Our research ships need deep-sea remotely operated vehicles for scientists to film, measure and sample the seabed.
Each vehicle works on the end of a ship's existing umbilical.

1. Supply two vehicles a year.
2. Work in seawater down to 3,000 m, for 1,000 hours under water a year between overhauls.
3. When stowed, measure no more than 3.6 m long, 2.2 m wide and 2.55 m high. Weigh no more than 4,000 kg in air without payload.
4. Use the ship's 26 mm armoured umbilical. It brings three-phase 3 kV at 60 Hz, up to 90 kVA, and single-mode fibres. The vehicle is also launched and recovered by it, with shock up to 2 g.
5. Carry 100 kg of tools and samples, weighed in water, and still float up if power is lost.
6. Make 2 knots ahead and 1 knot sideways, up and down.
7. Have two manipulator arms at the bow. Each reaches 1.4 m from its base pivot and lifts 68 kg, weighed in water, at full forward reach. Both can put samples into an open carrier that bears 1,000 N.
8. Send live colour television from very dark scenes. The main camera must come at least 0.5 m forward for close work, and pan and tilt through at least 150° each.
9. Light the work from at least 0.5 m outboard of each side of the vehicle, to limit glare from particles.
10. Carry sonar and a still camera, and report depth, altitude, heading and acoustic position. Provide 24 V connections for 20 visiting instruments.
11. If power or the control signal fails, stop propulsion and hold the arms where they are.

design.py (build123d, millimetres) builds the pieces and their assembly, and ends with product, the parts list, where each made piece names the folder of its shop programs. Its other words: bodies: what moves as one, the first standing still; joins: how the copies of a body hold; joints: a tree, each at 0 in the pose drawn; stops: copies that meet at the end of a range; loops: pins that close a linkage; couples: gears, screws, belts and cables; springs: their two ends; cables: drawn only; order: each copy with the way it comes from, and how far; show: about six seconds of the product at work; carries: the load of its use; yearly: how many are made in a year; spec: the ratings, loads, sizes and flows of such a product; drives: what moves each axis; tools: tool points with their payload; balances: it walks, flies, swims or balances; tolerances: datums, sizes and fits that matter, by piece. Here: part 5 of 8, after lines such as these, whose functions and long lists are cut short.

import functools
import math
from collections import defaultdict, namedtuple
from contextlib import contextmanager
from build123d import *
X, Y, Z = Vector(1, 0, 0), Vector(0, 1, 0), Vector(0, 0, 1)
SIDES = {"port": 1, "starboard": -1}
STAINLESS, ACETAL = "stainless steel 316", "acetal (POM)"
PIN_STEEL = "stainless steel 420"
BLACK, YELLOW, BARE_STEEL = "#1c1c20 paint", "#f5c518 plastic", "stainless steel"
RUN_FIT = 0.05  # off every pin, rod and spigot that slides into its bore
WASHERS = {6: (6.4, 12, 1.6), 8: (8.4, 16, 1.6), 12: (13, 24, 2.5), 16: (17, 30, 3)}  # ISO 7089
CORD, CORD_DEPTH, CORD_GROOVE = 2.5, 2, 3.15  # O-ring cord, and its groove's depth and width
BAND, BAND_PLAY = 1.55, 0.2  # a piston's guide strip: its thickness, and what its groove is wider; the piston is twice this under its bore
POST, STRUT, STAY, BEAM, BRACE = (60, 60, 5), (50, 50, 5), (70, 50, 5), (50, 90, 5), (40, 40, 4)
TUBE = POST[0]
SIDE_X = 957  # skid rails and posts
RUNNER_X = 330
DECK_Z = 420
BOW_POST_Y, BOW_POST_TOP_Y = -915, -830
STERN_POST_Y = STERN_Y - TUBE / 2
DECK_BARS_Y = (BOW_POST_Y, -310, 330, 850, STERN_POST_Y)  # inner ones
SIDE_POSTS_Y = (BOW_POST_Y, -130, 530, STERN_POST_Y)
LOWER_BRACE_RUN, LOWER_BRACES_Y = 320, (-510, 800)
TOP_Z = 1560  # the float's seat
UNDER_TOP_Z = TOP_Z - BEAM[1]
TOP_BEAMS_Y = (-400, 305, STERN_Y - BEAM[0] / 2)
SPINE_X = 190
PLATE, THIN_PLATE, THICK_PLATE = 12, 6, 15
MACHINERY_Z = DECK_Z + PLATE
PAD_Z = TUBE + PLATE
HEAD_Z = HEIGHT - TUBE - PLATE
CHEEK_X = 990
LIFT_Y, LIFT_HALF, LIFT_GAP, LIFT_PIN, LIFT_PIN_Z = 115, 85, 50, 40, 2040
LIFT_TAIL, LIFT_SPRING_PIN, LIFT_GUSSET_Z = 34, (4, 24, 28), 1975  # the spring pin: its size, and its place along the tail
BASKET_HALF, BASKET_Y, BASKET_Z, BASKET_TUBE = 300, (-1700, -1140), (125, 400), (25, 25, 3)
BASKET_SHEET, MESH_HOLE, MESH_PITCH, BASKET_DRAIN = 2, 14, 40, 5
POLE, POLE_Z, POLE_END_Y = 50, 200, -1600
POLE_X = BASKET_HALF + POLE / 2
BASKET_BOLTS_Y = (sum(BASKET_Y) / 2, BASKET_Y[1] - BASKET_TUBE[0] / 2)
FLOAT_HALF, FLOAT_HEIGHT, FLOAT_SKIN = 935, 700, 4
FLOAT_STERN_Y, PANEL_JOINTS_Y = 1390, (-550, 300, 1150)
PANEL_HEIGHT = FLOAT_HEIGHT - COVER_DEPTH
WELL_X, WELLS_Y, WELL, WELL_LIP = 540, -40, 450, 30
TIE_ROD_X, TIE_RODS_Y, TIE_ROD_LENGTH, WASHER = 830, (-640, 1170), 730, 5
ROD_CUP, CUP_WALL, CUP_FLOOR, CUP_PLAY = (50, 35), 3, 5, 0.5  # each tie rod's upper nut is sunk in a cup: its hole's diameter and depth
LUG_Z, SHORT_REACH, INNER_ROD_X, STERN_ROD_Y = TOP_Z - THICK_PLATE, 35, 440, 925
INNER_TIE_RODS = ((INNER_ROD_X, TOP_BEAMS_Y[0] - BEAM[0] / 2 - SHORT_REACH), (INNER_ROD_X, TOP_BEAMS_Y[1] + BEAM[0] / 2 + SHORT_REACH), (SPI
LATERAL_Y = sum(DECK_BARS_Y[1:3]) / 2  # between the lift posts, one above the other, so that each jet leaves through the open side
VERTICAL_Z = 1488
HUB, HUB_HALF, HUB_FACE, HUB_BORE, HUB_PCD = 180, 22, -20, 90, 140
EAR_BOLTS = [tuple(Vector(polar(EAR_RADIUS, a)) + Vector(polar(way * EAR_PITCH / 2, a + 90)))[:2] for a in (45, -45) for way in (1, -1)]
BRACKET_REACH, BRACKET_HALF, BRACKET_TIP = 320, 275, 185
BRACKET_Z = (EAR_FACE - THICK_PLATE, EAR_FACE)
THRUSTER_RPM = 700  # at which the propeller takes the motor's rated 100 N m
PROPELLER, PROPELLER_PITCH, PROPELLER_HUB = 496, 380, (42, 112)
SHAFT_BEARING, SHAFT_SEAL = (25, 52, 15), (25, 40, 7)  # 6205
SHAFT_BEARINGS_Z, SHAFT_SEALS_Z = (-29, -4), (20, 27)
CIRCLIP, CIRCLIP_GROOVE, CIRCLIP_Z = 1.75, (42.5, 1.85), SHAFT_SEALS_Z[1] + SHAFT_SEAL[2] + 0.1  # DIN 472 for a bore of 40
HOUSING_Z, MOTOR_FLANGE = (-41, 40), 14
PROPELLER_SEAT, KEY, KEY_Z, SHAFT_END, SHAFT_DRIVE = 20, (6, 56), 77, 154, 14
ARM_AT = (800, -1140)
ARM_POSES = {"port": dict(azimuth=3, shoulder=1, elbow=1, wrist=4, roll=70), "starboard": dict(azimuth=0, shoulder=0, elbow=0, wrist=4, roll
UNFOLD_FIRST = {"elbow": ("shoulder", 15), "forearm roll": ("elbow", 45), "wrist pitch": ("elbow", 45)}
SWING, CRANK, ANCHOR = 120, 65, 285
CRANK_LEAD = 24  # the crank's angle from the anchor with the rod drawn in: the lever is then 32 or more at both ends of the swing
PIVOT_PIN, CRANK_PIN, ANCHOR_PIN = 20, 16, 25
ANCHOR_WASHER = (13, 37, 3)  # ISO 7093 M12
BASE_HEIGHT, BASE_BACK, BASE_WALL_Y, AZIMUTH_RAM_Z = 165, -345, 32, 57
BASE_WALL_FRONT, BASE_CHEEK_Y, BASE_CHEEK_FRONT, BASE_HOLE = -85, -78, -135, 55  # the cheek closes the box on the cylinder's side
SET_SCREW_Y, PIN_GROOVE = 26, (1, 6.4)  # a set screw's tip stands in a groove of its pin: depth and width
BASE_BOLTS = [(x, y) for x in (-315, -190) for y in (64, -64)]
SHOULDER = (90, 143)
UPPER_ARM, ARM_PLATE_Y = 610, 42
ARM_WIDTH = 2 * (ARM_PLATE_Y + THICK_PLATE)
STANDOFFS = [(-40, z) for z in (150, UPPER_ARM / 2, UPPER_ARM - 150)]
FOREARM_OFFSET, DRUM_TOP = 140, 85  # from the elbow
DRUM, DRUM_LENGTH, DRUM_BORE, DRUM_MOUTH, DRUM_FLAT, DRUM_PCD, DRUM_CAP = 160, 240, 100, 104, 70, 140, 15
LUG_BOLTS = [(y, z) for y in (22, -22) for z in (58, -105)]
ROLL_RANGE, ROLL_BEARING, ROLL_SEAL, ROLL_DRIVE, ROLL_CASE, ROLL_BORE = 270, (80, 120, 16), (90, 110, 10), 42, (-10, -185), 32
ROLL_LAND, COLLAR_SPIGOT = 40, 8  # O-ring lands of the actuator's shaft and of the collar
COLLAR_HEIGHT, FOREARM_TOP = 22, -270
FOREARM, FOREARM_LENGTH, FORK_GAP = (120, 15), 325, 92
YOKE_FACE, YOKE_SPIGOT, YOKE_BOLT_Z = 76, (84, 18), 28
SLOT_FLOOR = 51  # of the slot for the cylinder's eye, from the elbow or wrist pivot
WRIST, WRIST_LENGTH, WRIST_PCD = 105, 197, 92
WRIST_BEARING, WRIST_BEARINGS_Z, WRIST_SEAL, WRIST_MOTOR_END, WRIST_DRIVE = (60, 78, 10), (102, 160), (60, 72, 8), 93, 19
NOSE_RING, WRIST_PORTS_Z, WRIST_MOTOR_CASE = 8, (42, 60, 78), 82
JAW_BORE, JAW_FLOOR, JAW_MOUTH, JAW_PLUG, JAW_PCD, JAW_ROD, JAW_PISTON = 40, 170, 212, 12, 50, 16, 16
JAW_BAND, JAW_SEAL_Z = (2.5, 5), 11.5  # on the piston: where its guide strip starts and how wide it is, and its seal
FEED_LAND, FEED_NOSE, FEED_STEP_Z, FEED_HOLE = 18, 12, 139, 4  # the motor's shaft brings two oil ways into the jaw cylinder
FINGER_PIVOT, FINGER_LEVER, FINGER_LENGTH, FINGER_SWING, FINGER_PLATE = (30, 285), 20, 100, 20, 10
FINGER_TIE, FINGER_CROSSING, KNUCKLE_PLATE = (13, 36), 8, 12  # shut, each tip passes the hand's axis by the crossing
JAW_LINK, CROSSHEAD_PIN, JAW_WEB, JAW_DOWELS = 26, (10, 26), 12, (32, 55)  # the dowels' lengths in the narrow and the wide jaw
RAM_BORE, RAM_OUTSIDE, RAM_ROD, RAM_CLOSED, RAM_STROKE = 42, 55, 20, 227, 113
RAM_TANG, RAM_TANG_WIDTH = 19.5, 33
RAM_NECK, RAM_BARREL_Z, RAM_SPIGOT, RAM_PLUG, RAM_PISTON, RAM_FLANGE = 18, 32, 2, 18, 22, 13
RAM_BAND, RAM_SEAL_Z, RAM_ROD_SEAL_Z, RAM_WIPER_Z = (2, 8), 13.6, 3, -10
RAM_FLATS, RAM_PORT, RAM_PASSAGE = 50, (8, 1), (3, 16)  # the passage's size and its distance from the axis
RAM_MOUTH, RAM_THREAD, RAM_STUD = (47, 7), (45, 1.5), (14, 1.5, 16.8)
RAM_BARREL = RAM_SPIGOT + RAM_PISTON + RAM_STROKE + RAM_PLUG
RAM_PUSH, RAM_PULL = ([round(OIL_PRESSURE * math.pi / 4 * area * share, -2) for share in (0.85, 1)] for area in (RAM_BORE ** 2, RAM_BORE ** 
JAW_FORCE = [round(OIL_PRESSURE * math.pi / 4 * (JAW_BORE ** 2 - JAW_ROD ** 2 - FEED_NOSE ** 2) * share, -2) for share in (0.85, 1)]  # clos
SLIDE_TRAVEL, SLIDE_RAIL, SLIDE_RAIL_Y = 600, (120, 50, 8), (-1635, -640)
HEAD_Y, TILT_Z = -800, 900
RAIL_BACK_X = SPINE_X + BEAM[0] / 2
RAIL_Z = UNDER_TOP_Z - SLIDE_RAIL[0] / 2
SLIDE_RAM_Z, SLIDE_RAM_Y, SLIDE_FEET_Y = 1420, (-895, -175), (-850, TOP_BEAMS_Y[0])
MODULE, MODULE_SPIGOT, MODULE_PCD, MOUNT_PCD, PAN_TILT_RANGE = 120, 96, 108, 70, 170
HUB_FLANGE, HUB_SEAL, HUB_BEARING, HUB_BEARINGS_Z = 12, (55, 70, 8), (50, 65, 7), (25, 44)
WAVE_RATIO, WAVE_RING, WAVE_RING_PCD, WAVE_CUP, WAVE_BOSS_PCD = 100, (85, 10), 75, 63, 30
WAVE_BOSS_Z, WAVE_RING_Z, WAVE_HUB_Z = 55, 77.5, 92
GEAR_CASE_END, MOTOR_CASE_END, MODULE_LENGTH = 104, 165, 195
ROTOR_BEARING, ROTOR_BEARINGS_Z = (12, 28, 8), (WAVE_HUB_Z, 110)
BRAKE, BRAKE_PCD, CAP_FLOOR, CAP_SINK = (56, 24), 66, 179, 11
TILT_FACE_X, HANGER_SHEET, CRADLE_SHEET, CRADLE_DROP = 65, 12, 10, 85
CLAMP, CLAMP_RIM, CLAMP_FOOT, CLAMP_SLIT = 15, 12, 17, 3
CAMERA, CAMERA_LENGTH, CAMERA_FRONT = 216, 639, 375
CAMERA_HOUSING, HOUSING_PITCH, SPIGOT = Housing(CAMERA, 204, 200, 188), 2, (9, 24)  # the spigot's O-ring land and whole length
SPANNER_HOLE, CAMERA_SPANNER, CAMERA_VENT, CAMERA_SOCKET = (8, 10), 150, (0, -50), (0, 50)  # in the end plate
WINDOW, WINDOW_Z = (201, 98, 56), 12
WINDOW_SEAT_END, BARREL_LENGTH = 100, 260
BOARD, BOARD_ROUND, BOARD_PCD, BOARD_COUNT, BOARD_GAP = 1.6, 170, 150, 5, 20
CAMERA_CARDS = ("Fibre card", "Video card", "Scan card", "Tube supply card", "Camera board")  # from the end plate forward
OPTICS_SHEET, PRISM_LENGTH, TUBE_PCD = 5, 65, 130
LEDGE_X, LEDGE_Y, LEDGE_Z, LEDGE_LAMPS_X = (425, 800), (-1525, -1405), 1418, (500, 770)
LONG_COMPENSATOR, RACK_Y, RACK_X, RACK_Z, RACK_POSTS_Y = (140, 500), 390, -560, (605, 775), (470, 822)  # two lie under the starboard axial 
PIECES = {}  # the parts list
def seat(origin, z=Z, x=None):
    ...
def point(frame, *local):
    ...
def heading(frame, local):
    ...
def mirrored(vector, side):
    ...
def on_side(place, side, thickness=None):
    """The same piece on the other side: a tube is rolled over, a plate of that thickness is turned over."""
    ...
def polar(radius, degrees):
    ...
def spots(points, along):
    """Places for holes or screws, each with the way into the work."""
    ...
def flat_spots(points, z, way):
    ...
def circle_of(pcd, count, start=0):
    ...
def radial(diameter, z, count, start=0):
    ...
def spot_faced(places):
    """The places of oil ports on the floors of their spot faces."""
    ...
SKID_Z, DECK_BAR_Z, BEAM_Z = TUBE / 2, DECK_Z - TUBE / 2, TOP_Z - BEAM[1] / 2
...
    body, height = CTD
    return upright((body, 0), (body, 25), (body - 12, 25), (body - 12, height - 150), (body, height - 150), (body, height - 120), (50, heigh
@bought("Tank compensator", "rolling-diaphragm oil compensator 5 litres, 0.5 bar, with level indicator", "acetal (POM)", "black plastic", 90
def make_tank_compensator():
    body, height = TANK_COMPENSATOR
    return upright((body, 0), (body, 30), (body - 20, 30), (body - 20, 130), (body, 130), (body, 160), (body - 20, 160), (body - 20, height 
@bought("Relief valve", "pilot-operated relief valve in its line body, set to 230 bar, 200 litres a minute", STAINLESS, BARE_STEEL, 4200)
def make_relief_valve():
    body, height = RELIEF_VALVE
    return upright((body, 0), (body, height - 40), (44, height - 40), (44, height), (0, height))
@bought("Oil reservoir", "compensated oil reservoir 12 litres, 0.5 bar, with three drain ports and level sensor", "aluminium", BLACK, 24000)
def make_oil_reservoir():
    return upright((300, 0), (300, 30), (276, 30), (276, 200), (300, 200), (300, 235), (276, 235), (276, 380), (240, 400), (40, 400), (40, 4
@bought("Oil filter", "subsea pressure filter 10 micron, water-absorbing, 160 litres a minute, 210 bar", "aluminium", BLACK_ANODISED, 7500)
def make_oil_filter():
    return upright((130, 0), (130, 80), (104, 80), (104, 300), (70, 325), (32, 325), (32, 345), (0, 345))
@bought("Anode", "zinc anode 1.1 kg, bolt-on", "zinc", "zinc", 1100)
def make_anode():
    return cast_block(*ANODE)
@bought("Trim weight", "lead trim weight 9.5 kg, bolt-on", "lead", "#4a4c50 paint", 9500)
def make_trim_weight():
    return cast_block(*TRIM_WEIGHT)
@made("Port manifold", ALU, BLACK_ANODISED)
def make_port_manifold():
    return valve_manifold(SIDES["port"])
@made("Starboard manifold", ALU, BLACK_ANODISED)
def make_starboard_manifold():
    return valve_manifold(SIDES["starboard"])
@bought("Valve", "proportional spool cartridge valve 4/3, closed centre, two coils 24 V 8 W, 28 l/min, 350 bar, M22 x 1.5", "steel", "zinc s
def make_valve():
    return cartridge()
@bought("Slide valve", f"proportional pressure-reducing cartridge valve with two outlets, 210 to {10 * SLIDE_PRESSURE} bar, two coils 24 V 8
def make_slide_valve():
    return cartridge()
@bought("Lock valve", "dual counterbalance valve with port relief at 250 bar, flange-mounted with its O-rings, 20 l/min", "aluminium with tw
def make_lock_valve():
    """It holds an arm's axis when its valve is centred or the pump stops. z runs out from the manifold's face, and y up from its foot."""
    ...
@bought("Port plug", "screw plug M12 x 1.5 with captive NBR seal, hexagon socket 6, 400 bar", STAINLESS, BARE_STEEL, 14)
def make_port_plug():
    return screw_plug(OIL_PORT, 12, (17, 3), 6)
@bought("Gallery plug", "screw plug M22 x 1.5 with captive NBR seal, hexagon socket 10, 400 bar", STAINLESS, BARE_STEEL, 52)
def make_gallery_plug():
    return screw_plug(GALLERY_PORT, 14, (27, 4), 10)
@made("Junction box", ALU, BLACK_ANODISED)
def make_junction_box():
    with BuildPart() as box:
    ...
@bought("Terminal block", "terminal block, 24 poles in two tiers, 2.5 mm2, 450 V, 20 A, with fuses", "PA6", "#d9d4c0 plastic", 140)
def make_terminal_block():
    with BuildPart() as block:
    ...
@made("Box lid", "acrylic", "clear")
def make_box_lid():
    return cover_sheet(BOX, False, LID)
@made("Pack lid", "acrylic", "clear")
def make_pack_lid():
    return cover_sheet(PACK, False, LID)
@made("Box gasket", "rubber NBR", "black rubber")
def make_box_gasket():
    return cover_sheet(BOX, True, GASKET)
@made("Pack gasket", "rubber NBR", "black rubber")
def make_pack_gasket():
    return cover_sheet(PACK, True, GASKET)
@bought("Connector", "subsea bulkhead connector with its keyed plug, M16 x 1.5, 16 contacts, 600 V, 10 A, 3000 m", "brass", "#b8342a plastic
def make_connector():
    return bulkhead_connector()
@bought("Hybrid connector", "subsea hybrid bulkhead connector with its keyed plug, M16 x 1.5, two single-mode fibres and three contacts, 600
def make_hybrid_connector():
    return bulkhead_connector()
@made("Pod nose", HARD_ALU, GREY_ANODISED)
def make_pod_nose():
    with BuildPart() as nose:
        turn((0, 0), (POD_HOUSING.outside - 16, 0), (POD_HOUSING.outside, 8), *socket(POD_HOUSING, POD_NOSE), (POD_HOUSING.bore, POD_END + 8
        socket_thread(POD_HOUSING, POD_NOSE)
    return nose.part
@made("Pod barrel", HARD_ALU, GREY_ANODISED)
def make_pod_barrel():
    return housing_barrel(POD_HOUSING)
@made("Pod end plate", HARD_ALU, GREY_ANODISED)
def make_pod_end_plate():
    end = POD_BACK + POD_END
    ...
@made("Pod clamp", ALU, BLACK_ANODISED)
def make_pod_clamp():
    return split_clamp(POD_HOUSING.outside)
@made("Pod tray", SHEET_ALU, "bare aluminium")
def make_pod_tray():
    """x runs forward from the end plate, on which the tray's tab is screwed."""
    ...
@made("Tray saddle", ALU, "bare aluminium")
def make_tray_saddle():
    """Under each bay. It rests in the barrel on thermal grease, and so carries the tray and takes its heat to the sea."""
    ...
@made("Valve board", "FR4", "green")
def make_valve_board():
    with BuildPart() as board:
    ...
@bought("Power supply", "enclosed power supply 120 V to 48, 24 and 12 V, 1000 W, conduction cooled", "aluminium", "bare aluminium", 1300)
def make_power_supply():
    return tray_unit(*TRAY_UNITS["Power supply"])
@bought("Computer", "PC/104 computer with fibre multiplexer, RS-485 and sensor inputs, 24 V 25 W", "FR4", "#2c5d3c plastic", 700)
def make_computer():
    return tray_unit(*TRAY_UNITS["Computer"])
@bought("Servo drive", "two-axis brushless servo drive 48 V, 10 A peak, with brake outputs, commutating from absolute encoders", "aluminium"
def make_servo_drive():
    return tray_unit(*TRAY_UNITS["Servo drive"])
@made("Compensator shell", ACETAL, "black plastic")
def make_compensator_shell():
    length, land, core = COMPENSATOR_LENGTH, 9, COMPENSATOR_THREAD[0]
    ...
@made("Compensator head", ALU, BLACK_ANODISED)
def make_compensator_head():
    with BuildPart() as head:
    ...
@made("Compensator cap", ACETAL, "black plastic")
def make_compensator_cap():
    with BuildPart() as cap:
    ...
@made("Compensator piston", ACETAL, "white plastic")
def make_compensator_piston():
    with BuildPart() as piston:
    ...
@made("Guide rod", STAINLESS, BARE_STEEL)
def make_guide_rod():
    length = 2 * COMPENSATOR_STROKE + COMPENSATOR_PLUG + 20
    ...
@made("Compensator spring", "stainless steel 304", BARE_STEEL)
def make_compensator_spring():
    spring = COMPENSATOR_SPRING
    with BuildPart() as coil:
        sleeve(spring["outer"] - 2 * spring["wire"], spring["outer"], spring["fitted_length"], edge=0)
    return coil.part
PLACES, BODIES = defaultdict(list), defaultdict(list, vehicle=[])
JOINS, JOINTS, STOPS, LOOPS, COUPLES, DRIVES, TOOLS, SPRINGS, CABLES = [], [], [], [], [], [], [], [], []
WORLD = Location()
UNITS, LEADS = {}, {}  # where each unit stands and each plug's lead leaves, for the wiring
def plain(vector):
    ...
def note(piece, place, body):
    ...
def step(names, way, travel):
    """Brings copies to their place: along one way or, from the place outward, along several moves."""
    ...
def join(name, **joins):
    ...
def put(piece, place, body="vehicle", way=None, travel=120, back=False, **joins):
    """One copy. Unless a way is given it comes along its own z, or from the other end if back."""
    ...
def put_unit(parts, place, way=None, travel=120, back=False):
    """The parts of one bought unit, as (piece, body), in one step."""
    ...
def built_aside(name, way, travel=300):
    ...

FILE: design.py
def standard(piece, sold_as, finish=BARE_STEEL, **more):
    PIECES.setdefault(piece, {"bought": sold_as, "finish": finish, **more})
    return piece


def stock_length(least):
    return next(n for n in (8, 10, 12, 16, *range(20, 70, 5), *range(70, 170, 10), 180) if n >= least)


def screws(size, length, frame, places, body="vehicle", kind=("Screw", "ISO4762"), travel=None):
    piece = standard(f"{kind[0]} M{size}x{length}", f"{kind[1]} M{size}x{length}", material=STAINLESS)
    batches = defaultdict(list)
    for at, along in places:
        batches[tuple(plain(heading(frame, -along)))].append(note(piece, frame * seat(at, -along), body))
    for way, names in batches.items():
        step(names, Vector(way), travel or length + 5)
    return [name for names in batches.values() for name in names]


def set_screw(size, length, frame, tip, along, body):
    return screws(size, length, frame, [(Vector(tip) - along * length, along)], body, ("Set screw", "ISO4026"), length + 15)[0]


def lock_nut(size, place, body="vehicle", travel=None):
    return put(standard(f"Lock nut M{size}", f"ISO7040 M{size}", material=STAINLESS), place, body, travel=travel or 2 * size + 2)


def washers(size, frame, places, body="vehicle", travel=15):
    """Lays washers on the work, and gives the places of the screws or nuts that bear on them."""
    piece = standard(f"Washer M{size}", f"ISO7089 M{size}", material=STAINLESS)
    step([note(piece, frame * seat(at, -along), body) for at, along in places], heading(frame, -places[0][1]), travel)
    return [(at - along * WASHERS[size][2], along) for at, along in places]


def o_ring(bore, place, body="vehicle", back=False, travel=40):
    return put(standard(f"O-ring {bore}", f"ORING {bore}x{CORD}", "black rubber", material="rubber NBR"), place, body, back=back, travel=travel)


MOVING_SEALS = {"Piston seal": "PTFE cap piston seal on its O-ring, 350 bar", "Rod seal": "PTFE cap rod seal on its O-ring, 350 bar",
                "Rotary seal": "PTFE cap swivel seal on its O-ring, 300 bar", "Wiper": "double-lip rod wiper"}


def moving_seal(kind, running, place, body, back=False):
    sold_as = f"{MOVING_SEALS[kind]}, for {running} mm, groove {CORD_DEPTH} x {CORD_GROOVE}"
    return put(standard(f"{kind} {running}", sold_as, "black rubber", material="rubber NBR"), place, body, back=back, travel=40)


def guide_band(bore, width, place, body):
    piece = standard(f"Guide band {bore}", f"PTFE and bronze guide strip {width} x {BAND}, cut for a bore of {bore}", "#6b5a3c plastic", material="PTFE", flexible=True)
    return put(piece, place, body, back=True, travel=40)


def dowel(diameter, length, place, body, **joins):
    piece = standard(f"Dowel {diameter}x{length}", f"hardened dowel pin {diameter} m6 x {length}, stainless, ISO 8734", material=PIN_STEEL)
    return put(piece, place, body, travel=length + 10, **joins)


def bearing(name, place, inner_body, outer_body, back=False, travel=120):
    return put_unit([(name + " inner ring", inner_body), (name + " outer ring", outer_body)], place, back=back, travel=travel)


def joint(name, kind, on, moves, frame, axis, span=None, **more):
    JOINTS.append({"name": name, "type": kind, "on": on, "moves": moves, "at": plain(frame.position), "axis": plain(heading(frame, axis)), **({"range": list(span)} if span else {}), **more})


def drive(name, by, rated, peak, speed, brake=False):
    DRIVES.append({"joint": name, "by": list(by), "rated": rated, "peak": peak, "speed": speed, "brake": brake})


def copies(piece, shape):
    return [place * shape for place in PLACES[piece]]


def upright_plate(x, side, thickness):
    """The place of a plate that is drawn in (y, z), with its inner face at x."""
    return on_side(seat((x, 0, 0), X, Y), side, thickness)


def build_skid():
    stern = put("Cross bar", Pos(0, STERN_POST_Y, SKID_Z) * CROSS_BAR.place, way=Z)
    stations = DECK_BARS_Y[:2] + DECK_BARS_Y[3:4]
    rails, runners, posts = {}, {}, defaultdict(list)
    for side in SIDES.values():
        def lay(piece, place, way=Z, **joins):
            return put(piece, on_side(place, side), way=mirrored(way, side), travel=150, **joins)
        rail = rails[side] = lay("Skid rail", SKID_RAIL.place, weld=stern)
        runner = runners[side] = lay("Skid runner", SKID_RUNNER.place, weld=stern)
        bevel = lay("Skid bevel", SKID_BEVEL.place, weld=rail)
        nose = lay("Skid nose", SKID_NOSE.place, weld=[bevel, runner])
        rungs = [lay("Outer rung", Pos(0, y, 0) * OUTER_RUNG.place, weld=[rail, runner]) for y in stations]
        put("Arm pad", on_side(Pos(0, 0, TUBE), side, PLATE), way=Z, weld=[nose, *rungs[:2]])
        posts["side", side] = [lay("Side post", Pos(SIDE_X, y, 0) * SIDE_POST.place, weld=rail) for y in SIDE_POSTS_Y]
        for y in DECK_BARS_Y[:-1]:
            posts[y].append(lay("Lower post", Pos(RUNNER_X, y, 0) * LOWER_POST.place, weld=runner))
        for y, turned in zip(LOWER_BRACES_Y, (180, 0)):
            posts["side", side].append(lay("Lower brace", Pos(SIDE_X, y, 0) * Rot(0, 0, turned) * LOWER_BRACE.place, weld=rail))
        corner = Vector(SIDE_X + 18, BOW_POST_Y - TUBE / 2 - PLATE * BEVEL.Y, TUBE)
        put("Skid gusset", on_side(seat(corner, (-1, 1, 0), -BEVEL), side, PLATE), way=Z, weld=bevel)
        put("Basket pole", seat((side * POLE_X, POLE_END_Y, POLE_Z), Y, X), way=-Y, weld=posts[BOW_POST_Y][-1])
    for y in stations:
        put("Inner rung", Pos(0, y, 0) * INNER_RUNG.place, way=Z, weld=runners.values())
    return posts


def build_deck(lower_posts):
    rails = {side: put("Deck rail", on_side(DECK_RAIL.place, side), way=Z, weld=lower_posts["side", side]) for side in SIDES.values()}
    bars = [put("Cross bar", Pos(0, y, DECK_BAR_Z) * CROSS_BAR.place, way=Z, weld=[*rails.values(), *lower_posts[y]]) for y in DECK_BARS_Y]
    put("Bow deck", Pos(0, 0, DECK_Z), weld=bars[:2])
    for side, rail in rails.items():
        bevel = put("Deck bevel", on_side(DECK_BEVEL.place, side), way=Z, weld=rail)
        nose = put("Deck nose", on_side(DECK_NOSE.place, side), way=Z, weld=bevel)
        put("Corner plate", on_side(Pos(0, 0, DECK_Z), side, THIN_PLATE), way=Z, weld=[nose, bars[0]])
    deck = put("Machinery deck", Pos(0, 0, DECK_Z), weld=bars[1:4])
    put("Stern deck", Pos(0, 0, DECK_Z), weld=bars[3:])
    posts = {}
    for side, rail in rails.items():
        posts[side] = [put(piece, on_side(tube.place, side), way=Z, weld=rail) for piece, tube in (("Bow post", BOW_POST), ("Stern post", STERN_POST), ("Stern brace", STERN_BRACE))]
        posts[side] += [put("Lift post", on_side(Pos(0, y, 0) * LIFT_POST.place, side), way=Z, weld=deck) for y in DECK_BARS_Y[1:3]]
        put("Foot gusset", upright_plate(SIDE_X + 10, side, PLATE), way=X * side, weld=[rail, posts[side][0]])
    for y in RACK_POSTS_Y:
        put("Rack post", seat((RACK_X, y, MACHINERY_Z), X, Y), way=Z, weld=deck)
    put("Lateral bracket", lateral_thruster(-1) * BRACKET_PLACE, way=Z, weld=[deck, *posts[-1][3:]])
    return posts


def build_top_frame(posts):
    rails = {side: put("Top rail", on_side(TOP_RAIL.place, side), way=Z, weld=posts[side][1:3]) for side in SIDES.values()}
    bows = {side: put("Bow rail", on_side(BOW_RAIL.place, side), way=Z, weld=[rails[side], posts[side][0]]) for side in SIDES.values()}
    bar = put("Bow bar", BOW_BAR.place, way=Z, weld=bows.values())
    beams = [bar, put("Bow beam", BOW_BEAM.place, way=Z, weld=bows.values())]
    for piece, y in zip(("Slide beam", "Top beam", "Top beam"), TOP_BEAMS_Y):
        beams.append(put(piece, Pos(0, y, 0) * TOP_BEAM.place, way=Z, weld=rails.values()))
    spines, heads = {}, []
    for side, rail in rails.items():
        tubes = (("Nose spine", NOSE_SPINE), ("Bow spine", BOW_SPINE), ("Lift spine", LIFT_SPINE), ("Stern spine", STERN_SPINE))
        spines[side] = [put(piece, on_side(tube.place, side), way=Z, weld=beams[k:k + 2] + (posts[side][k + 1:k + 2] if k > 1 else [])) for k, (piece, tube) in enumerate(tubes)]
        carrier = put("Thruster beam", on_side(THRUSTER_BEAM.place, side), way=Z, weld=[rail, spines[side][3]])
        axial, vertical = on_side(AXIAL_THRUSTER, side), vertical_thruster(side)
        bracket = put("Thruster bracket", axial * BRACKET_PLACE, way=-Z, weld=carrier)
        put("Bracket gusset", bracket_end(axial, side), way=-Z, weld=[bracket, rail])
        put("Bracket saddle", bracket_end(axial, -side), way=-Z, weld=[bracket, carrier])
        bracket = put("Thruster bracket", vertical * BRACKET_PLACE, way=Z, weld=beams[3])
        for end in (1, -1):
            put("Bracket gusset", bracket_end(vertical, end), way=Z, weld=[bracket, beams[3]])
        put("Fore head gusset", upright_plate(SIDE_X - 18, side, PLATE), way=X * side, weld=[bows[side], posts[side][0]])
        put("Aft head gusset", upright_plate(SIDE_X + 6, side, PLATE), way=X * side, weld=[rail, posts[side][0]])
        for y in TIE_RODS_Y:
            put("Float lug", on_side(Pos(TIE_ROD_X, y, LUG_Z), side, THICK_PLATE), way=Z, weld=rail)
        for at, toward, tube in zip(INNER_TIE_RODS, (Y, -Y, -X), (beams[2], beams[3], spines[side][3])):
            put("Beam lug", on_side(seat((*at, LUG_Z), Z, toward), side, THICK_PLATE), way=Z, weld=tube)
        put("Box hanger", science_box(side) * Pos(0, 0, -PLATE), way=-Z, weld=beams[2])
        put("Slide rail", seat((side * RAIL_BACK_X, SLIDE_RAIL_Y[0], RAIL_Z), Y, Z * -side), way=-Z, travel=200, weld=spines[side][:2])
        panel = put("Gauge panel", on_side(GAUGE_PANEL, side, PLATE), way=-Z, weld=bar)
        put("Lamp ledge", on_side(Pos(0, 0, LEDGE_Z), side, PLATE), way=-Z, weld=panel)
        put("Pivot plate", on_side(Pos(0, 0, TOP_Z), side, PLATE), way=Z, weld=bows[side])
        legs = [put(piece, on_side(tube.place, side), way=Z, weld=foot) for piece, tube, foot in (("Guard strut", STRUT_TUBE, bows[side]), ("Guard stay", STAY_TUBE, rail), ("Guard tie", TIE_TUBE, beams[1]))]
        put("Crush sleeve", on_side(TIE_TUBE.place, side) * seat((0, 0, TIE_TUBE.length / 2), Y), travel=BRACE[1] + 10, weld=legs[2])
        heads.append(put("Head plate", on_side(Pos(0, 0, HEAD_Z), side, PLATE), way=Z, weld=legs))
        put("Guard cheek", upright_plate(CHEEK_X, side, THIN_PLATE), way=X * side, weld=[heads[-1], legs[1]])
    put("Top bar", TOP_BAR.place, way=Z, weld=heads)
    put("Lateral bracket", lateral_thruster(1) * BRACKET_PLACE, way=-Z, weld=[spines[1][2], *posts[1][3:]])
    put("Sensor shelf", Pos(0, 0, TOP_Z), weld=beams[:2])
    put("Stern shelf", Pos(0, 0, UNDER_TOP_Z - THIN_PLATE), back=True, weld=beams[4])
    put("Slide rung", Pos(0, SLIDE_FEET_Y[0], 0) * SPINE_RUNG.place, way=Z, weld=[s[1] for s in spines.values()])
    rungs = [put("Lift rung", Pos(0, LIFT_Y + way * (LIFT_HALF + BEAM[0] / 2), 0) * SPINE_RUNG.place, way=Z, weld=[s[2] for s in spines.values()]) for way in (1, -1)]
    for side in SIDES.values():
        cheek = put("Lift plate", Pos(0, LIFT_Y, UNDER_TOP_Z) * upright_plate(LIFT_GAP / 2, side, THICK_PLATE), way=Z, weld=rungs)
        put("Lift gusset", on_side(seat((0, LIFT_Y + THICK_PLATE / 2, 0), -Y, X), side, THICK_PLATE), way=Z, weld=[cheek, spines[side][2]])
    return heads


def fit_umbilical():
    eye = Pos(0, LIFT_Y, LIFT_PIN_Z)
    put("Umbilical socket", eye, "umbilical socket", travel=200)
    joint("umbilical socket", "hinge", "vehicle", "umbilical socket", eye, X, slack=True, holds_by="load")  # it follows the umbilical's pull
    pin = eye * seat((-LIFT_GRIP / 2, 0, 0), X, Z)
    tail = put("Lift pin", pin, way=[X * -(LIFT_GRIP + LIFT_TAIL + 1), Y * -150, Z * 300])
    put("Broad washer", pin * Pos(0, 0, LIFT_GRIP), travel=50)
    lock_nut(16, pin * Pos(0, 0, LIFT_GRIP + WASHER))
    put("Spring pin", pin * seat((0, 0, LIFT_GRIP + LIFT_SPRING_PIN[2]), X), travel=30, press=tail)


def build_basket():
    half = BASKET_TUBE[0] / 2
    x, (front, back), middle = BASKET_HALF - half, (BASKET_Y[0] + half, BASKET_Y[1] - half), Vector(0, sum(BASKET_Y) / 2, sum(BASKET_Z) / 2)

    def rim(z, ribs):
        rails = {side: put("Basket rail", Pos(side * x, 0, z) * BASKET_RAIL.place, way=Z, weld=ribs[side]) for side in SIDES.values()}
        return rails | {y: put("Basket bar", Pos(0, y, z) * BASKET_BAR.place, way=Z, weld=[*rails.values(), *ribs[y]]) for y in (front, back)}

    with built_aside("basket", Z, 250):
        ribs = defaultdict(list)
        low = rim(BASKET_Z[0] + half, ribs)
        put("Basket floor", Pos(0, middle.Y, BASKET_Z[0] - BASKET_SHEET), back=True, weld=low.values())
        for side in SIDES.values():
            ribs[side] = [put("Basket rib", Pos(side * x, y, 0) * BASKET_RIB.place, weld=low[side]) for y in (front, *BASKET_BOLTS_Y)]
        for y in (front, back):
            ribs[y] = [put("Basket rib", Pos(side * x / 3, y, 0) * BASKET_RIB.place, weld=low[y]) for side in SIDES.values()]
        high = rim(BASKET_Z[1] - half, ribs)
        for side in SIDES.values():
            put("Basket side", Pos(middle) * upright_plate(BASKET_IN - BASKET_SHEET, side, BASKET_SHEET), way=Z, travel=300, weld=[low[side], high[side]])
        for y, way in ((front, 1), (back, -1)):
            put("Basket end", seat((0, y + way * half, middle.Z), Y * way, X), way=Z, travel=300, weld=[low[y], high[y]])
    for side in SIDES.values():
        for y in BASKET_BOLTS_Y:
            screws(8, 90, WORLD, washers(8, WORLD, spots([(side * (POLE_X + POLE / 2), y, POLE_Z)], X * -side)))
            (at, along), = washers(8, WORLD, spots([(side * BASKET_IN, y, POLE_Z)], X * side))
            lock_nut(8, seat(at, -along))


def fit_float():
    """The skin is welded up on its cover, upside down, and the foam is bonded into it. The float goes on as one."""
    seat_of = Pos(0, 0, TOP_Z)
    with built_aside("float", Z, 800):
        cover = put("Float cover", seat_of)
        skin = [put("Stern panel", seat_of, back=True, weld=cover)]
        for side, half in ((1, seat_of), (-1, seat_of * Pos(0, 0, PANEL_HEIGHT) * Rot(0, 180, 0))):
            last = skin[0]
            for piece, y in (("Side panel", PANEL_JOINTS_Y[1] - PANEL_JOINTS_Y[0]), ("Side panel", 0), ("Bow panel", 0)):
                skin.append(last := put(piece, Pos(0, y, 0) * half, way=-Z, weld=[cover, last]))
            skin.append(put("Well liner", seat_of * Pos(side * WELL_X, WELLS_Y), back=True, weld=cover))
        skin.append(put("Lift well liner", seat_of, back=True, weld=cover))
        core = put("Float core", seat_of, back=True, travel=FLOAT_HEIGHT + 20, glue=cover)
        for x, y in TIE_RODS:
            put("Rod liner", seat_of * Pos(x, y), back=True, travel=FLOAT_HEIGHT, glue=core)
    for x, y in TIE_RODS:
        floor = seat_of * Pos(x, y, POCKET_Z + CUP_FLOOR)
        put("Rod cup", seat_of * Pos(x, y, POCKET_Z), travel=50)
        put("Tie rod", floor * Pos(0, 0, 25), travel=TIE_ROD_LENGTH + 20)
        lock_nut(16, floor)
        lock_nut(16, seat((x, y, LUG_Z), -Z), travel=110)


BRACKET_PLACE = Pos(0, 0, BRACKET_Z[0])


def bracket_end(thruster, way):
    return thruster * seat((0, way * (BRACKET_HALF + PLATE / 2) + PLATE / 2, 0), -Y, X)


def lateral_thruster(side):
    """The port one hangs under its lift spine and the starboard one stands on the deck; their motors point outboard."""
    z = UNDER_TOP_Z - BRACKET_REACH if side > 0 else MACHINERY_Z + BRACKET_REACH
    return seat((side * (SPINE_X + sum(BRACKET_Z) / 2), LATERAL_Y, z), X * -side, Z * side)


def vertical_thruster(side):
    return seat((side * WELL_X, WELLS_Y, VERTICAL_Z), -Z, Y)


def fit_thruster(name, at, way, ports=0):
    """ports: how far the motor is turned on its four bolts."""
    axis, high = heading(at, Z), PROPELLER_HUB[1]
    UNITS[name] = at * Rot(0, 0, ports)
    with built_aside(name, way):
        put("Thruster duct", at)
        housing = put("Bearing housing", at, back=True)
        put("Shaft seal", at * seat((0, 0, SHAFT_SEALS_Z[0] + SHAFT_SEAL[2]), -Z), back=True, press=housing)
        put("Shaft seal", at * Pos(0, 0, SHAFT_SEALS_Z[1]), press=housing)
        put("Seal circlip", at * Pos(0, 0, CIRCLIP_Z), travel=20)
        with built_aside(name + " shaft", -axis, 220):
            shaft = put("Propeller shaft", at, name)
            for z, back in zip(SHAFT_BEARINGS_Z, (True, False)):
                inner, outer = bearing("Shaft bearing", at * Pos(0, 0, z), name, "vehicle", back, 170)
                join(inner, press=shaft)
                join(outer, press=housing)
        with built_aside(name + " motor", -axis, 60):
            motor = [note("Thruster motor case", UNITS[name], "vehicle"), note("Thruster motor shaft", at, name)]
            step(motor, axis, 120)
            o_ring(SHAFT_BEARING[1] - 2 * CORD_DEPTH, at * Pos(0, 0, HOUSING_Z[0] + 5))
        screws(10, 55, at, flat_spots(circle_of(HUB_PCD, 4), HOUSING_Z[0] - MOTOR_FLANGE, 1))
        put("Propeller key", at * seat((PROPELLER_SEAT / 2 - 3.5, 0, KEY_Z), X, Z), name, travel=20, press=shaft)
        put("Propeller", at, name, travel=130)
        washers(16, at, flat_spots([(0, 0)], high, -1), name, 50)
        lock_nut(16, at * Pos(0, 0, high + WASHERS[16][2]), name, 45)
        put("Propeller cap", at * Pos(0, 0, high), name, travel=50)
    for ear in (EAR_BOLTS[:2], EAR_BOLTS[2:]):
        screws(12, 40, at, flat_spots(ear, BRACKET_Z[0], 1), travel=120)
    joint(name, "hinge", "vehicle", name, at, Z)
    drive(name, motor, 100, 120, 6 * THRUSTER_RPM)


def fit_thrusters():
    for name, side in SIDES.items():
        axial = on_side(AXIAL_THRUSTER, side)
        fit_thruster(f"{name} lateral thruster", lateral_thruster(side), [X * -15 * side, Z * -170 * side, X * 1000 * side], ports=90)
        fit_thruster(f"{name} vertical thruster", vertical_thruster(side), [Z * -55, X * 175 * side, Z * -230, X * 600 * side])
        fit_thruster(f"{name} axial thruster", axial, [heading(axial, Z) * 300])


def across(frame, x=0, z=0, y=0):
    """A pin's place: its own z lies along the frame's y."""
    return frame * seat((x, y, z), Y, X)


def cylinder(name, on, anchor, crank_body, crank, pin_axis, way, travel, speed=30, force=RAM_PULL):
    """One arm cylinder from its anchor to a crank pin, with its two joints and the loop that it closes. speed: of the axis, in degrees a second.
    force: its pull, where it works both ways; shoulder and elbow lift by pushing, and lower with the load."""
    barrel_body, rod_body = f"{name} barrel", f"{name} rod"
    line = crank - anchor
    at = seat(anchor, line, pin_axis.cross(line))
    out = line.length - RAM_CLOSED
    piston, gland = at * Pos(0, 0, RAM_FLOOR + out), at * seat((0, 0, RAM_BARREL_Z + RAM_BARREL), -Z, X)
    with built_aside(f"{name} cylinder", way, travel):
        cap = put("Cylinder cap", at, barrel_body)
        barrel = put("Cylinder barrel", at * Pos(0, 0, RAM_BARREL_Z), barrel_body, travel=30, weld=cap)
        put("Anchor bush", across(at), barrel_body, travel=40, press=cap)
        put("Stroke sensor", at * Pos(0, 0, RAM_FLOOR), barrel_body, travel=RAM_BARREL + 10)
        with built_aside(f"{name} piston", line.normalized(), RAM_BARREL):
            rod = put("Piston rod", piston, rod_body)
            moving_seal("Piston seal", RAM_BORE, piston * Pos(0, 0, RAM_SEAL_Z), rod_body, back=True)
            guide_band(RAM_BORE, RAM_BAND[1], piston * Pos(0, 0, RAM_BAND[0]), rod_body)
            with built_aside(f"{name} gland", line.normalized(), RAM_BARREL + 10):
                mouth = put("Cylinder gland", gland, barrel_body)
                moving_seal("Rod seal", RAM_ROD, gland * Pos(0, 0, RAM_ROD_SEAL_Z), barrel_body)
                moving_seal("Wiper", RAM_ROD, gland * Pos(0, 0, RAM_WIPER_Z), barrel_body, back=True)
                o_ring(RAM_MOUTH[0] - 2 * CORD_DEPTH, gland * Pos(0, 0, RAM_MOUTH[1] / 2), barrel_body)
            eye = put("Rod eye", at * Pos(0, 0, line.length), rod_body, travel=30)
            put("Eye bush", across(at, z=line.length), rod_body, travel=30, press=eye)
    LEADS[name] = [(barrel_body, point(end, RAM_FLATS / 2, 0, z), heading(at, X)) for end, z in ((at, CAP_PORT_Z), (gland, GLAND_PORT_Z))]
    LEADS[f"{name} sensor"] = barrel_body, point(at, PROBE_OUTLET[0]), heading(at, -PROBE_OUTLET[1])
    joint(f"{name} anchor", "hinge", on, barrel_body, at, Y)
    joint(f"{name} stroke", "slide", barrel_body, rod_body, at, Z, (round(-out, 2), round(RAM_STROKE - out, 2)))
    LOOPS.append({"between": [rod_body, crank_body], "at": plain(crank), "axis": plain(pin_axis)})
    drive(f"{name} stroke", (barrel, rod), *force, round(speed * RAM_STROKE / SWING), brake=True)
    return cap, mouth, rod


CRANK_ANGLES = {}  # of each axis that a cylinder swings: its crank's angle from the anchor as drawn, and the sense in which it turns


def ram_hinge(name, on, moves, frame, axis, start, ram, sense=1):
    """An axis that a cylinder swings. The piston ends its range, at the cap and at the gland."""
    cap, gland, rod = ram
    joint(name, "hinge", on, moves, frame, axis, (start, start + SWING))
    STOPS.extend({"joint": name, "at": at, "between": [rod, end]} for at, end in zip((start, start + SWING), (cap, gland)[::sense]))
    CRANK_ANGLES[name] = CRANK_LEAD + SWING / 2 - sense * (start + SWING / 2), sense


def stroke_for(name, degrees):
    """How far the cylinder moves to turn its axis by this angle."""
    drawn, sense = CRANK_ANGLES[name]
    before, after = (math.dist(polar(CRANK, angle), (ANCHOR, 0)) for angle in (drawn, drawn + sense * degrees))
    return round(after - before, 1)


def locked_pin(piece, frame, place, diameter, locked_from, body, way=None):
    put(piece, across(frame, *place), body, way=way, travel=ARM_WIDTH + 20)
    out = Vector(polar(1, locked_from)).rotate(Axis.X, 90)
    set_screw(6, 10, frame, Vector(place[0], SET_SCREW_Y, place[1]) + out * (diameter / 2 - PIN_GROOVE[0]), -out, body)


def anchor_spacer(spacer, frame, place, side, body, way):
    """Comes this way, to lie on one side of a cylinder's tang."""
    y = RAM_TANG_WIDTH / 2 + 0.1 if side > 0 else -RAM_TANG_WIDTH / 2 - 0.1 - SPACER_LENGTHS[spacer]
    put(spacer, across(frame, *place, y), body, way=heading(frame, way), travel=50)


def anchor_pin(frame, place, body):
    cheek = frame * seat((place[0], -ARM_WIDTH / 2, place[1]), -Y)
    put("Anchor pin", across(frame, *place), body, travel=ARM_WIDTH + 30)
    put("Anchor washer", cheek, body, travel=25)
    lock_nut(12, cheek * Pos(0, 0, ANCHOR_WASHER[2]), body)


def build_hand(arm, at, roll):
    """The wrist housing with its motor's load: the jaw cylinder, and the two jaws on it."""
    wrist, hand, jaw = f"{arm} wrist", f"{arm} hand", f"{arm} jaw"
    turned, axis = at * Rot(0, 0, roll), heading(at, Z)
    housing = put("Wrist housing", at, wrist)
    with built_aside(f"{arm} jaw cylinder", axis, 130):
        barrel = put("Jaw cylinder", turned, hand)
        for z, back in zip(WRIST_BEARINGS_Z, (True, False)):
            inner, outer = bearing("Wrist bearing", at * Pos(0, 0, z), hand, wrist, back, 70)
            join(inner, press=barrel)
            join(outer, press=housing)
    with built_aside(f"{arm} wrist nose", axis, 60):
        nose = put("Wrist nose", at, wrist)
        put("Wrist seal", at * Pos(0, 0, WRIST_LENGTH + NOSE_RING - 9), wrist, travel=20, press=nose)
        o_ring(WRIST_BEARING[1] - 2 * CORD_DEPTH, at * Pos(0, 0, WRIST_BEARINGS_Z[1] + WRIST_BEARING[2] + 14), wrist, back=True)
    screws(5, 20, at, flat_spots(NOSE_SCREWS, WRIST_LENGTH + NOSE_RING, -1), wrist)
    with built_aside(f"{arm} jaw piston", axis, 60):
        piston = put("Jaw piston", turned, jaw)
        moving_seal("Piston seal", JAW_BORE, turned * Pos(0, 0, JAW_PISTON_Z + JAW_SEAL_Z), jaw, back=True)
        guide_band(JAW_BORE, JAW_BAND[1], turned * Pos(0, 0, JAW_PISTON_Z + JAW_BAND[0]), jaw)
        moving_seal("Piston seal", FEED_NOSE, turned * Pos(0, 0, JAW_TAIL_Z + 3.5), jaw, back=True)
    with built_aside(f"{arm} jaw head", axis, 60):
        put("Jaw head", turned, hand)
        o_ring(JAW_BORE - 2 * CORD_DEPTH, turned * Pos(0, 0, JAW_MOUTH - JAW_PLUG / 2), hand, back=True)
        moving_seal("Rod seal", JAW_ROD, turned * Pos(0, 0, JAW_ROD_SEAL_Z), hand)
        moving_seal("Wiper", JAW_ROD, turned * Pos(0, 0, JAW_WIPER_Z), hand)
    screws(5, 20, turned, flat_spots(JAW_SCREWS, JAW_FACE, -1), hand)
    crosshead = put("Crosshead", turned * Pos(0, 0, CROSSHEAD_Z), jaw, travel=80)
    joint(jaw, "slide", hand, jaw, turned, Z, (-round(JAW_TRAVEL, 1), round(JAW_TRAVEL, 1)))
    drive(jaw, (barrel, piston), *JAW_FORCE, 10, brake=True)
    for k, half in enumerate((turned, turned * Rot(0, 0, 180)), 1):
        link, finger = f"{arm} link {k}", f"{arm} finger {k}"
        knuckle = half * Pos(CROSSHEAD_PIN[0], 0, CROSSHEAD_Z + CROSSHEAD_PIN[1])
        put("Jaw link", knuckle * seat((0, JAW_WEB / 2, 0), -Y, X), link, way=axis, travel=80)
        dowel(8, 24, across(knuckle, y=-JAW_WEB), jaw, press=crosshead)
        pivot = half * Pos(FINGER_PIVOT[0], 0, FINGER_PIVOT[1]) * Rot(0, FINGER_SWING, 0)
        gap = JAW_WEB / 2 + 0.25
        blades = []
        for piece, thickness in [("Knuckle", KNUCKLE_PLATE), ("Finger", FINGER_PLATE)][2 - k:]:
            blades += [put(piece, pivot * seat((0, y, 0), -Y, X), finger, back=back, travel=30) for y, back in ((-gap, False), (gap + thickness, True))]
            gap += thickness
        length = JAW_DOWELS[k - 1]
        for size, (x, z) in ((10, (0, 0)), (8, polar(FINGER_LEVER, 180 + FINGER_SWING)), (8, FINGER_TIE)):
            dowel(size, length, across(pivot, x, z, -length / 2), finger, press=blades)
        joint(finger, "hinge", hand, finger, pivot, Y)
        joint(link, "hinge", jaw, link, knuckle, Y)
        LOOPS.append({"between": [link, finger], "at": plain(point(half, LEVER_POINT[0], 0, LEVER_POINT[1])), "axis": plain(heading(half, Y))})
    TOOLS.append({"on": barrel, "at": plain(point(turned, 0, 0, FINGER_PIVOT[1] + 70)), "payload_kg": 68})


def build_drum(arm, at):
    """The roll actuator in its drum, with the spindle that carries the forearm."""
    elbow, forearm, axis = f"{arm} elbow", f"{arm} forearm", heading(at, Z)
    drum = put("Forearm drum", at, elbow)
    plug_ports("Port plug", at, spot_faced(DRUM_PORTS[1:]), elbow)
    with built_aside(f"{arm} roll spindle", -axis, 70):
        spindle = put("Roll spindle", at, forearm)
        with built_aside(f"{arm} drum collar", axis, 90):
            collar = put("Drum collar", at, elbow)
            put("Roll seal", at * Pos(0, 0, 1 - DRUM_LENGTH - COLLAR_HEIGHT), elbow, back=True, travel=20, press=collar)
            o_ring(ROLL_BEARING[1] - 2 * CORD_DEPTH, at * Pos(0, 0, 3.5 - DRUM_LENGTH), elbow)
        inner, outer = bearing("Roll bearing", at * Pos(0, 0, ROLL_BEARING_Z), forearm, elbow, travel=70)
        join(inner, press=spindle)
        join(outer, press=drum)
        put("Roll bearing nut", at * Pos(0, 0, ROLL_BEARING_TOP), forearm, travel=50)
    screws(6, 35, at, flat_spots(DRUM_SCREWS, -DRUM_LENGTH - COLLAR_HEIGHT, 1), elbow)
    with built_aside(f"{arm} roll actuator", axis, 240):
        actuator = put_unit([("Roll actuator case", elbow), ("Roll actuator shaft", forearm)], at)
        o_ring(DRUM_MOUTH - 2 * CORD_DEPTH, at * Pos(0, 0, ROLL_CASE_SEAL_Z), elbow)
        o_ring(ROLL_LAND - 2 * CORD_DEPTH, at * Pos(0, 0, ROLL_SHAFT_SEAL_Z), forearm, back=True)
    put("Drum cap", at, elbow, travel=40)
    screws(8, 40, at, flat_spots(circle_of(70, 4), DRUM_CAP, -1), elbow)
    screws(6, 25, at, flat_spots(DRUM_SCREWS, DRUM_CAP, -1), elbow)
    return actuator, spindle

def build_forearm(arm, elbow_at, pose):
    elbow, forearm, wrist, hand = (f"{arm} {link}" for link in ("elbow", "forearm", "wrist", "hand"))
    drum = elbow_at * Pos(FOREARM_OFFSET, 0, DRUM_TOP)
    fork = drum * Pos(0, 0, FOREARM_TOP - FOREARM_LENGTH)
    yoke = fork * Rot(0, pose["wrist"], 0)
    hand_at, down = yoke * seat((YOKE_FACE, 0, 0), X, Z), heading(fork, -Z)
    roll_actuator, spindle = build_drum(arm, drum)
    put("Elbow lug", elbow_at, elbow, way=heading(elbow_at, -X))
    screws(10, 25, elbow_at, spots([(LUG_FOOT - PLATE, y, z) for y, z in LUG_BOLTS], X), elbow)
    with built_aside(f"{arm} fork", down, 60):
        tube = put("Forearm tube", fork, forearm)
        for way in (1, -1):
            put("Flanged bush", fork * seat((0, way * FORK_GAP / 2, 0), Y * -way), forearm, way=[heading(fork, Y * -15 * way), down * 60], press=tube)
        crank = point(yoke, WRIST_CRANK[0], 0, WRIST_CRANK[1])
        anchor = point(fork, WRIST_ANCHOR[0], 0, WRIST_ANCHOR[1])
        with built_aside(f"{arm} wrist", (crank - anchor).normalized(), 340):
            put("Wrist yoke", yoke, wrist)
            with built_aside(f"{arm} wrist motor", heading(hand_at, Z), 60):
                motor = [note("Wrist motor case", hand_at, wrist), note("Wrist motor shaft", hand_at * Rot(0, 0, pose["roll"]), hand)]
                step(motor, heading(hand_at, Z), 60)
                o_ring(YOKE_SPIGOT[0] - 2 * CORD_DEPTH, hand_at * Pos(0, 0, WRIST_CASE_SEAL_Z), wrist, travel=70)
                for diameter, z in FEED_SEALS:
                    moving_seal("Rotary seal", diameter, hand_at * Pos(0, 0, z), hand)
            screws(10, 55, yoke, spots([(SLOT_FLOOR, 0, way * YOKE_BOLT_Z) for way in (1, -1)], X), wrist)
            with built_aside(f"{arm} hand", heading(hand_at, Z), 160):
                build_hand(arm, hand_at, pose["roll"])
            screws(6, 22, hand_at, radial(WRIST + 5, WRIST_SCREW_Z, 4, 45), wrist)
            ram = cylinder(f"{arm} wrist pitch", forearm, anchor, wrist, crank, heading(fork, -Y), (anchor - crank).normalized(), 60, speed=45)
            locked_pin("Crank pin", yoke, WRIST_CRANK, CRANK_PIN, 135, wrist)
        locked_pin("Pivot pin", yoke, (0, 0), PIVOT_PIN, 180, wrist)
        for cheek in (1, -1):
            anchor_spacer("Wrist spacer", fork, WRIST_ANCHOR, cheek, forearm, Z)
        anchor_pin(fork, WRIST_ANCHOR, forearm)
    for at, along in radial(FOREARM[0] - 2 - 2 * FOREARM_DOWEL[1], FOREARM_SCREWS_Z, 4, 45):
        dowel(*FOREARM_DOWEL, fork * seat(at, -along), forearm, press=spindle)
    screws(8, 30, fork, radial(ARM_WIDTH, FOREARM_SCREWS_Z, 4), forearm)
    joint(f"{arm} forearm roll", "hinge", elbow, forearm, drum, Z, (-ROLL_RANGE / 2, ROLL_RANGE / 2))
    ram_hinge(f"{arm} wrist pitch", forearm, wrist, fork, Y, -pose["wrist"], ram)
    joint(f"{arm} wrist roll", "hinge", wrist, hand, hand_at, Z)
    drive(f"{arm} forearm roll", roll_actuator, 340, 340, 45, brake=True)
    drive(f"{arm} wrist roll", motor, 205, 205, 190, brake=True)
    return drum, fork, hand_at


ARM_FRAMES = {}


def fit_arm(arm, side):
    pose = ARM_POSES[arm]
    turret, upper, elbow = (f"{arm} {link}" for link in ("turret", "upper arm", "elbow"))
    base = Pos(side * ARM_AT[0], ARM_AT[1], PAD_Z) * Rot(0, 0, -90)
    link = base * Rot(0, 0, pose["azimuth"])
    shoulder = link * Pos(SHOULDER[0], 0, SHOULDER[1]) * Rot(0, pose["shoulder"], 0)
    elbow_at = shoulder * Pos(0, 0, UPPER_ARM) * Rot(0, -pose["elbow"], 0)
    forward, sideways = heading(link, X), heading(link, Y)

    with built_aside(f"{arm} arm base", [Z * 15, X * -25 * side, Y * -500]):
        sole = put("Base sole", base)
        walls = [put(piece, base * seat((0, y, 0), -Y, X), way=Z, weld=sole) for piece, y in (("Base wall", BASE_SIDES[0]), ("Base cheek", BASE_CHEEK_Y))]
        back = put("Base back", base * seat((BASE_BACK, 0, 0), X, Y), way=Z, weld=[sole, *walls])
        lid = put("Base lid", base * Pos(0, 0, BASE_HEIGHT - THICK_PLATE), weld=[*walls, back])
        put("Flanged bush", base * Pos(0, 0, THICK_PLATE), way=[Z * 15, Y * -70], press=sole)
        put("Flanged bush", base * seat((0, 0, BASE_HEIGHT - THICK_PLATE), -Z), way=[Z * -15, Y * -70], press=lid)
        crank = point(link, *AZIMUTH_CRANK, AZIMUTH_RAM_Z)
        with built_aside(f"{arm} turret", [heading(base, move) for move in (X * 200, Y * -35, X * 200)]):
            put("Azimuth link", link, turret)
            put("Link shim", link * Pos(0, 0, LINK_Z[1]), turret, travel=30)
            azimuth_ram = cylinder(f"{arm} azimuth", "vehicle", point(base, -ANCHOR, 0, AZIMUTH_RAM_Z), turret, crank, -Z, heading(base, -X), 80)
            put("Crank pin", link * Pos(*AZIMUTH_CRANK, AZIMUTH_RAM_Z), turret)
            set_screw(6, 10, link * Pos(AZIMUTH_CRANK), (0, PIN_GROOVE[0] - CRANK_PIN / 2, AZIMUTH_RAM_Z + SET_SCREW_Y), Y, turret)
            put("Anchor spacer", base * Pos(-ANCHOR, 0, THICK_PLATE + 0.1), back=True, travel=30)
            put("Azimuth spacer", base * Pos(-ANCHOR, 0, AZIMUTH_RAM_Z + RAM_TANG_WIDTH / 2 + 0.1), travel=30)
        put("Azimuth pin", link * Pos(0, 0, BASE_HEIGHT / 2), turret, travel=BASE_HEIGHT + 5)
        set_screw(6, 20, link, (0, (PIVOT_PIN - RUN_FIT) / 2, LINK_Z[1] - 25), -Y, turret)
        put("Base anchor pin", base * Pos(-ANCHOR, 0, BASE_HEIGHT / 2), travel=BASE_HEIGHT + 5)
        set_screw(6, 30, base, (-ANCHOR, (ANCHOR_PIN - RUN_FIT) / 2, BASE_HEIGHT - THICK_PLATE / 2), -Y, "vehicle")
    screws(12, 30, base, washers(12, base, flat_spots(BASE_BOLTS, THICK_PLATE, -1), travel=185), travel=182)

    def side_plate(way):
        with built_aside(f"{arm} upper arm plate {way}", sideways * way, 40):
            piece = put("Upper arm plate", shoulder * seat((0, way * (ARM_PLATE_Y + THICK_PLATE / 2) + THICK_PLATE / 2, 0), -Y, X), upper)
            for z in (0, UPPER_ARM):
                put("Flanged bush", shoulder * seat((0, way * ARM_PLATE_Y, z), Y * -way), upper, travel=20, press=piece)

    def standoff_screws(way):
        screws(8, 30, shoulder, spots([(x, way * ARM_WIDTH / 2, z) for x, z in STANDOFFS], Y * -way), upper)

    locked_pin("Pivot pin", link, SHOULDER, PIVOT_PIN, 90, turret)
    crank = point(link, SHOULDER_CRANK[0], 0, SHOULDER_CRANK[1])
    shoulder_ram = cylinder(f"{arm} shoulder", upper, point(shoulder, 0, 0, ANCHOR), turret, crank, sideways, forward, 100, force=RAM_PUSH)
    locked_pin("Crank pin", link, SHOULDER_CRANK, CRANK_PIN, 0, turret)
    anchors = (0, ANCHOR), (0, UPPER_ARM - ANCHOR)
    anchor_spacer("Anchor spacer", shoulder, anchors[0], 1, upper, Y)
    side_plate(1)
    anchor_spacer("Anchor spacer", shoulder, anchors[1], 1, upper, -Y)
    for x, z in STANDOFFS:
        put("Arm standoff", across(shoulder, x, z), upper, back=True)
    standoff_screws(1)
    with built_aside(f"{arm} forearm", [sideways * -18, forward * 300]):
        drum, fork, hand = build_forearm(arm, elbow_at, pose)
        crank = point(elbow_at, ELBOW_CRANK[0], 0, ELBOW_CRANK[1])
        elbow_ram = cylinder(f"{arm} elbow", upper, point(shoulder, 0, 0, UPPER_ARM - ANCHOR), elbow, crank, -sideways, heading(elbow_at, Vector(-1, 0, -2).normalized()), 100, force=RAM_PUSH)
        locked_pin("Crank pin", elbow_at, ELBOW_CRANK, CRANK_PIN, 225, elbow)
        locked_pin("Pivot pin", elbow_at, (0, 0), PIVOT_PIN, 180, elbow)
    for place in anchors:
        anchor_spacer("Anchor spacer", shoulder, place, -1, upper, -Y)
    side_plate(-1)
    standoff_screws(-1)
    for place in anchors:
        anchor_pin(shoulder, place, upper)

    ram_hinge(f"{arm} azimuth", "vehicle", turret, base, Z, -SWING / 2 - pose["azimuth"], azimuth_ram)
    ram_hinge(f"{arm} shoulder", turret, upper, shoulder, Y, -pose["shoulder"], shoulder_ram, sense=-1)
    ram_hinge(f"{arm} elbow", upper, elbow, elbow_at, -Y, -pose["elbow"], elbow_ram)
    for entry in JOINTS:
        for axis, (first, degrees) in UNFOLD_FIRST.items():
            if entry["name"] in (f"{arm} {axis}", f"{arm} {axis} stroke"):
                entry["after"] = {f"{arm} {first} stroke": stroke_for(f"{arm} {first}", degrees)}
    ARM_FRAMES[arm] = base, shoulder, drum, fork, hand


def build_module(name, at, case_body, output_body, end):
    """A pan or tilt drive: frameless motor, strain wave gear, brake and encoder in a sealed case."""
    rotor_body, axis = f"{name} rotor", heading(at, Z)
    case = put("Gear case", at, case_body)
    inner, outer = bearing("Hub bearing", at * Pos(0, 0, HUB_BEARINGS_Z[0]), output_body, case_body, True, 80)
    join(outer, press=case)
    put("Hub seal", at * Pos(0, 0, HUB_BEARINGS_Z[0] - 1 - HUB_SEAL[2]), case_body, back=True, travel=20, press=case)
    hub = put("Output hub", at, output_body, back=True, travel=60, press=inner)  # against an anvil on that ring's back
    inner, outer = bearing("Hub bearing", at * Pos(0, 0, HUB_BEARINGS_Z[1]), output_body, case_body, False, 80)  # a flat punch drives both rings
    join(inner, press=hub)
    join(outer, press=case)
    put("Bearing clamp", at, output_body)
    cup = put("Flexspline", at, output_body)
    for x, y in BOSS_DOWELS:
        dowel(*BOSS_DOWEL, at * Pos(x, y, WAVE_BOSS_Z + 5 - BOSS_DOWEL[1]), output_body, press=hub)
    screws(5, 20, at, flat_spots(BOSS_SCREWS, WAVE_BOSS_Z + 5, -1), output_body)
    put("Circular spline", at, case_body)
    screws(4, 20, at, flat_spots(WAVE_SCREWS, WAVE_RING_TOP, -1), case_body)
    with built_aside(f"{name} motor", axis, 50):
        motor_case = put("Motor case", at, case_body)
        o_ring(MODULE_SPIGOT - 2 * CORD_DEPTH, at * Pos(0, 0, GEAR_CASE_END - 5), case_body, back=True)
        inner, outer = bearing("Rotor bearing", at * Pos(0, 0, ROTOR_BEARINGS_Z[1]), rotor_body, case_body, False, 70)
        join(outer, press=motor_case)
        stator = put("Stator", at, case_body, travel=60, glue=motor_case)
        shaft = put("Rotor shaft", at, rotor_body, press=inner)
        inner, outer = bearing("Rotor bearing", at * Pos(0, 0, ROTOR_BEARINGS_Z[0]), rotor_body, case_body, True, 70)
        join(inner, press=shaft)
        join(outer, press=motor_case)
        rotor = put("Rotor", at, rotor_body, travel=70, glue=shaft)
        generator = put("Wave generator", at, rotor_body, back=True, travel=30)
        set_screw(3, 4, at, (ROTOR_FLATS[0][0], 0, WAVE_HUB_Z - 2.5), -X, rotor_body)
    with built_aside(f"{name} cap", axis, 50):
        put("Module cap", at * Rot(0, 0, CAP_TURN), case_body)
        o_ring(MODULE_SPIGOT - 2 * CORD_DEPTH, at * Pos(0, 0, MOTOR_CASE_END - 5), case_body, back=True)
        put_unit([("Brake body", case_body), ("Brake disc", rotor_body)], at, back=True, travel=40)
        screws(4, 10, at, flat_spots(circle_of(BRAKE_PCD, 2), CAP_FLOOR - 4, 1), case_body)
    screws(5, 90, at, flat_spots(MODULE_SCREWS, MODULE_LENGTH - CAP_SINK, -1), case_body)
    UNITS[name] = at * Rot(0, 0, CAP_TURN)
    lead = connector(UNITS[name], *MODULE_PORT[0], case_body)
    joint(name, "hinge", case_body, output_body, at, Z, (end - PAN_TILT_RANGE, end))
    joint(rotor_body, "hinge", case_body, rotor_body, at, Z)
    COUPLES.append({"follows": rotor_body, "drive": name, "ratio": -WAVE_RATIO, "between": [generator, cup], "unit": True})
    drive(name, (stator, rotor), 30, 80, 30, brake=True)
    return lead


def clamp_screw(diameter, at, body="vehicle"):
    screws(6, 30, at, spots([(17, clamp_screw_y(diameter), 0)], -X), body)


def clamp_foot_screws(diameter, at, through, body="vehicle"):
    length = through + 10
    screws(6, length, at, spots([(x * clamp_feet(diameter), -diameter / 2 - CLAMP_FOOT - through, 0) for x in (1, -1)], Y), body)


def add_barrels(name, piece, housing, at, first, body):
    """Screws two barrels on behind the socket that ends at first."""
    barrels = []
    for k in (0, 1):
        place = at * Pos(0, 0, first + k * BARREL_LENGTH)
        with built_aside(f"{name} barrel {k + 1}", heading(at, Z), 50):
            barrels.append(put(piece, place, body))
            o_ring(housing.land - 2 * CORD_DEPTH, place * Pos(0, 0, SPIGOT_SEAL_Z), body, back=True)
    return barrels


def build_main_camera(at, body):
    back = heading(at, Z)
    put("Window seat", at, body)
    with built_aside("camera window", -back, 120):
        put("Camera window", at, body)
        o_ring(WINDOW[0] - 2 * CORD_DEPTH, at * Pos(0, 0, WINDOW_Z + 5), body, back=True)
    put("Window ring", at, body, back=True)
    barrels = add_barrels("camera", "Camera barrel", CAMERA_HOUSING, at, WINDOW_SEAT_END, body)
    with built_aside("camera chassis", back, 540):
        put("Camera end plate", at, body)
        o_ring(CAMERA_HOUSING.land - 2 * CORD_DEPTH, at * Pos(0, 0, CAMERA_BACK + SPIGOT_SEAL_Z), body, back=True)
        for level in range(BOARD_COUNT + 1):
            z = END_PLATE_Z - level * (BOARD_GAP + BOARD)
            for x, y in BOARD_POSTS:
                put("Board post", at * seat((x, y, z), -Z, X), body, travel=15)
            if level < BOARD_COUNT:
                put(CAMERA_CARDS[level], at * Pos(0, 0, z - BOARD_GAP - BOARD), body, back=True, travel=20)
        optics = at * seat((0, 0, OPTICS_Z), -Z, -X)
        with built_aside("camera optics", -back, 30):
            put("Optics plate", at * Pos(0, 0, OPTICS_Z), body)
            step([note("Grommet", at * Pos(x, y, OPTICS_Z), body) for x, y in OPTICS_HOLES], back, 20)
            put("Prism block", optics, body)
            screws(5, 12, at, flat_spots(PRISM_BOLTS, OPTICS_Z + OPTICS_SHEET, -1), body)
        screws(4, 12, at, flat_spots(BOARD_POSTS, OPTICS_Z, 1), body)
        for x, y in circle_of(TUBE_PCD, 3, 90):
            put("Pickup tube", optics * Pos(x, y, PRISM_LENGTH), body, travel=20)
        put("Zoom lens", optics * Pos(0, 0, PRISM_LENGTH), body, travel=160)
    plug_ports("Port plug", at, flat_spots([CAMERA_VENT], CAMERA_LENGTH, -1), body)
    return barrels


HEAD_AT = Pos(0, HEAD_Y, TILT_Z)
MAIN_CAMERA = HEAD_AT * seat((TILT_FACE_X + CRADLE_SHEET + CLAMP_FOOT + CAMERA / 2, -CAMERA_FRONT, 0), Y, -X)
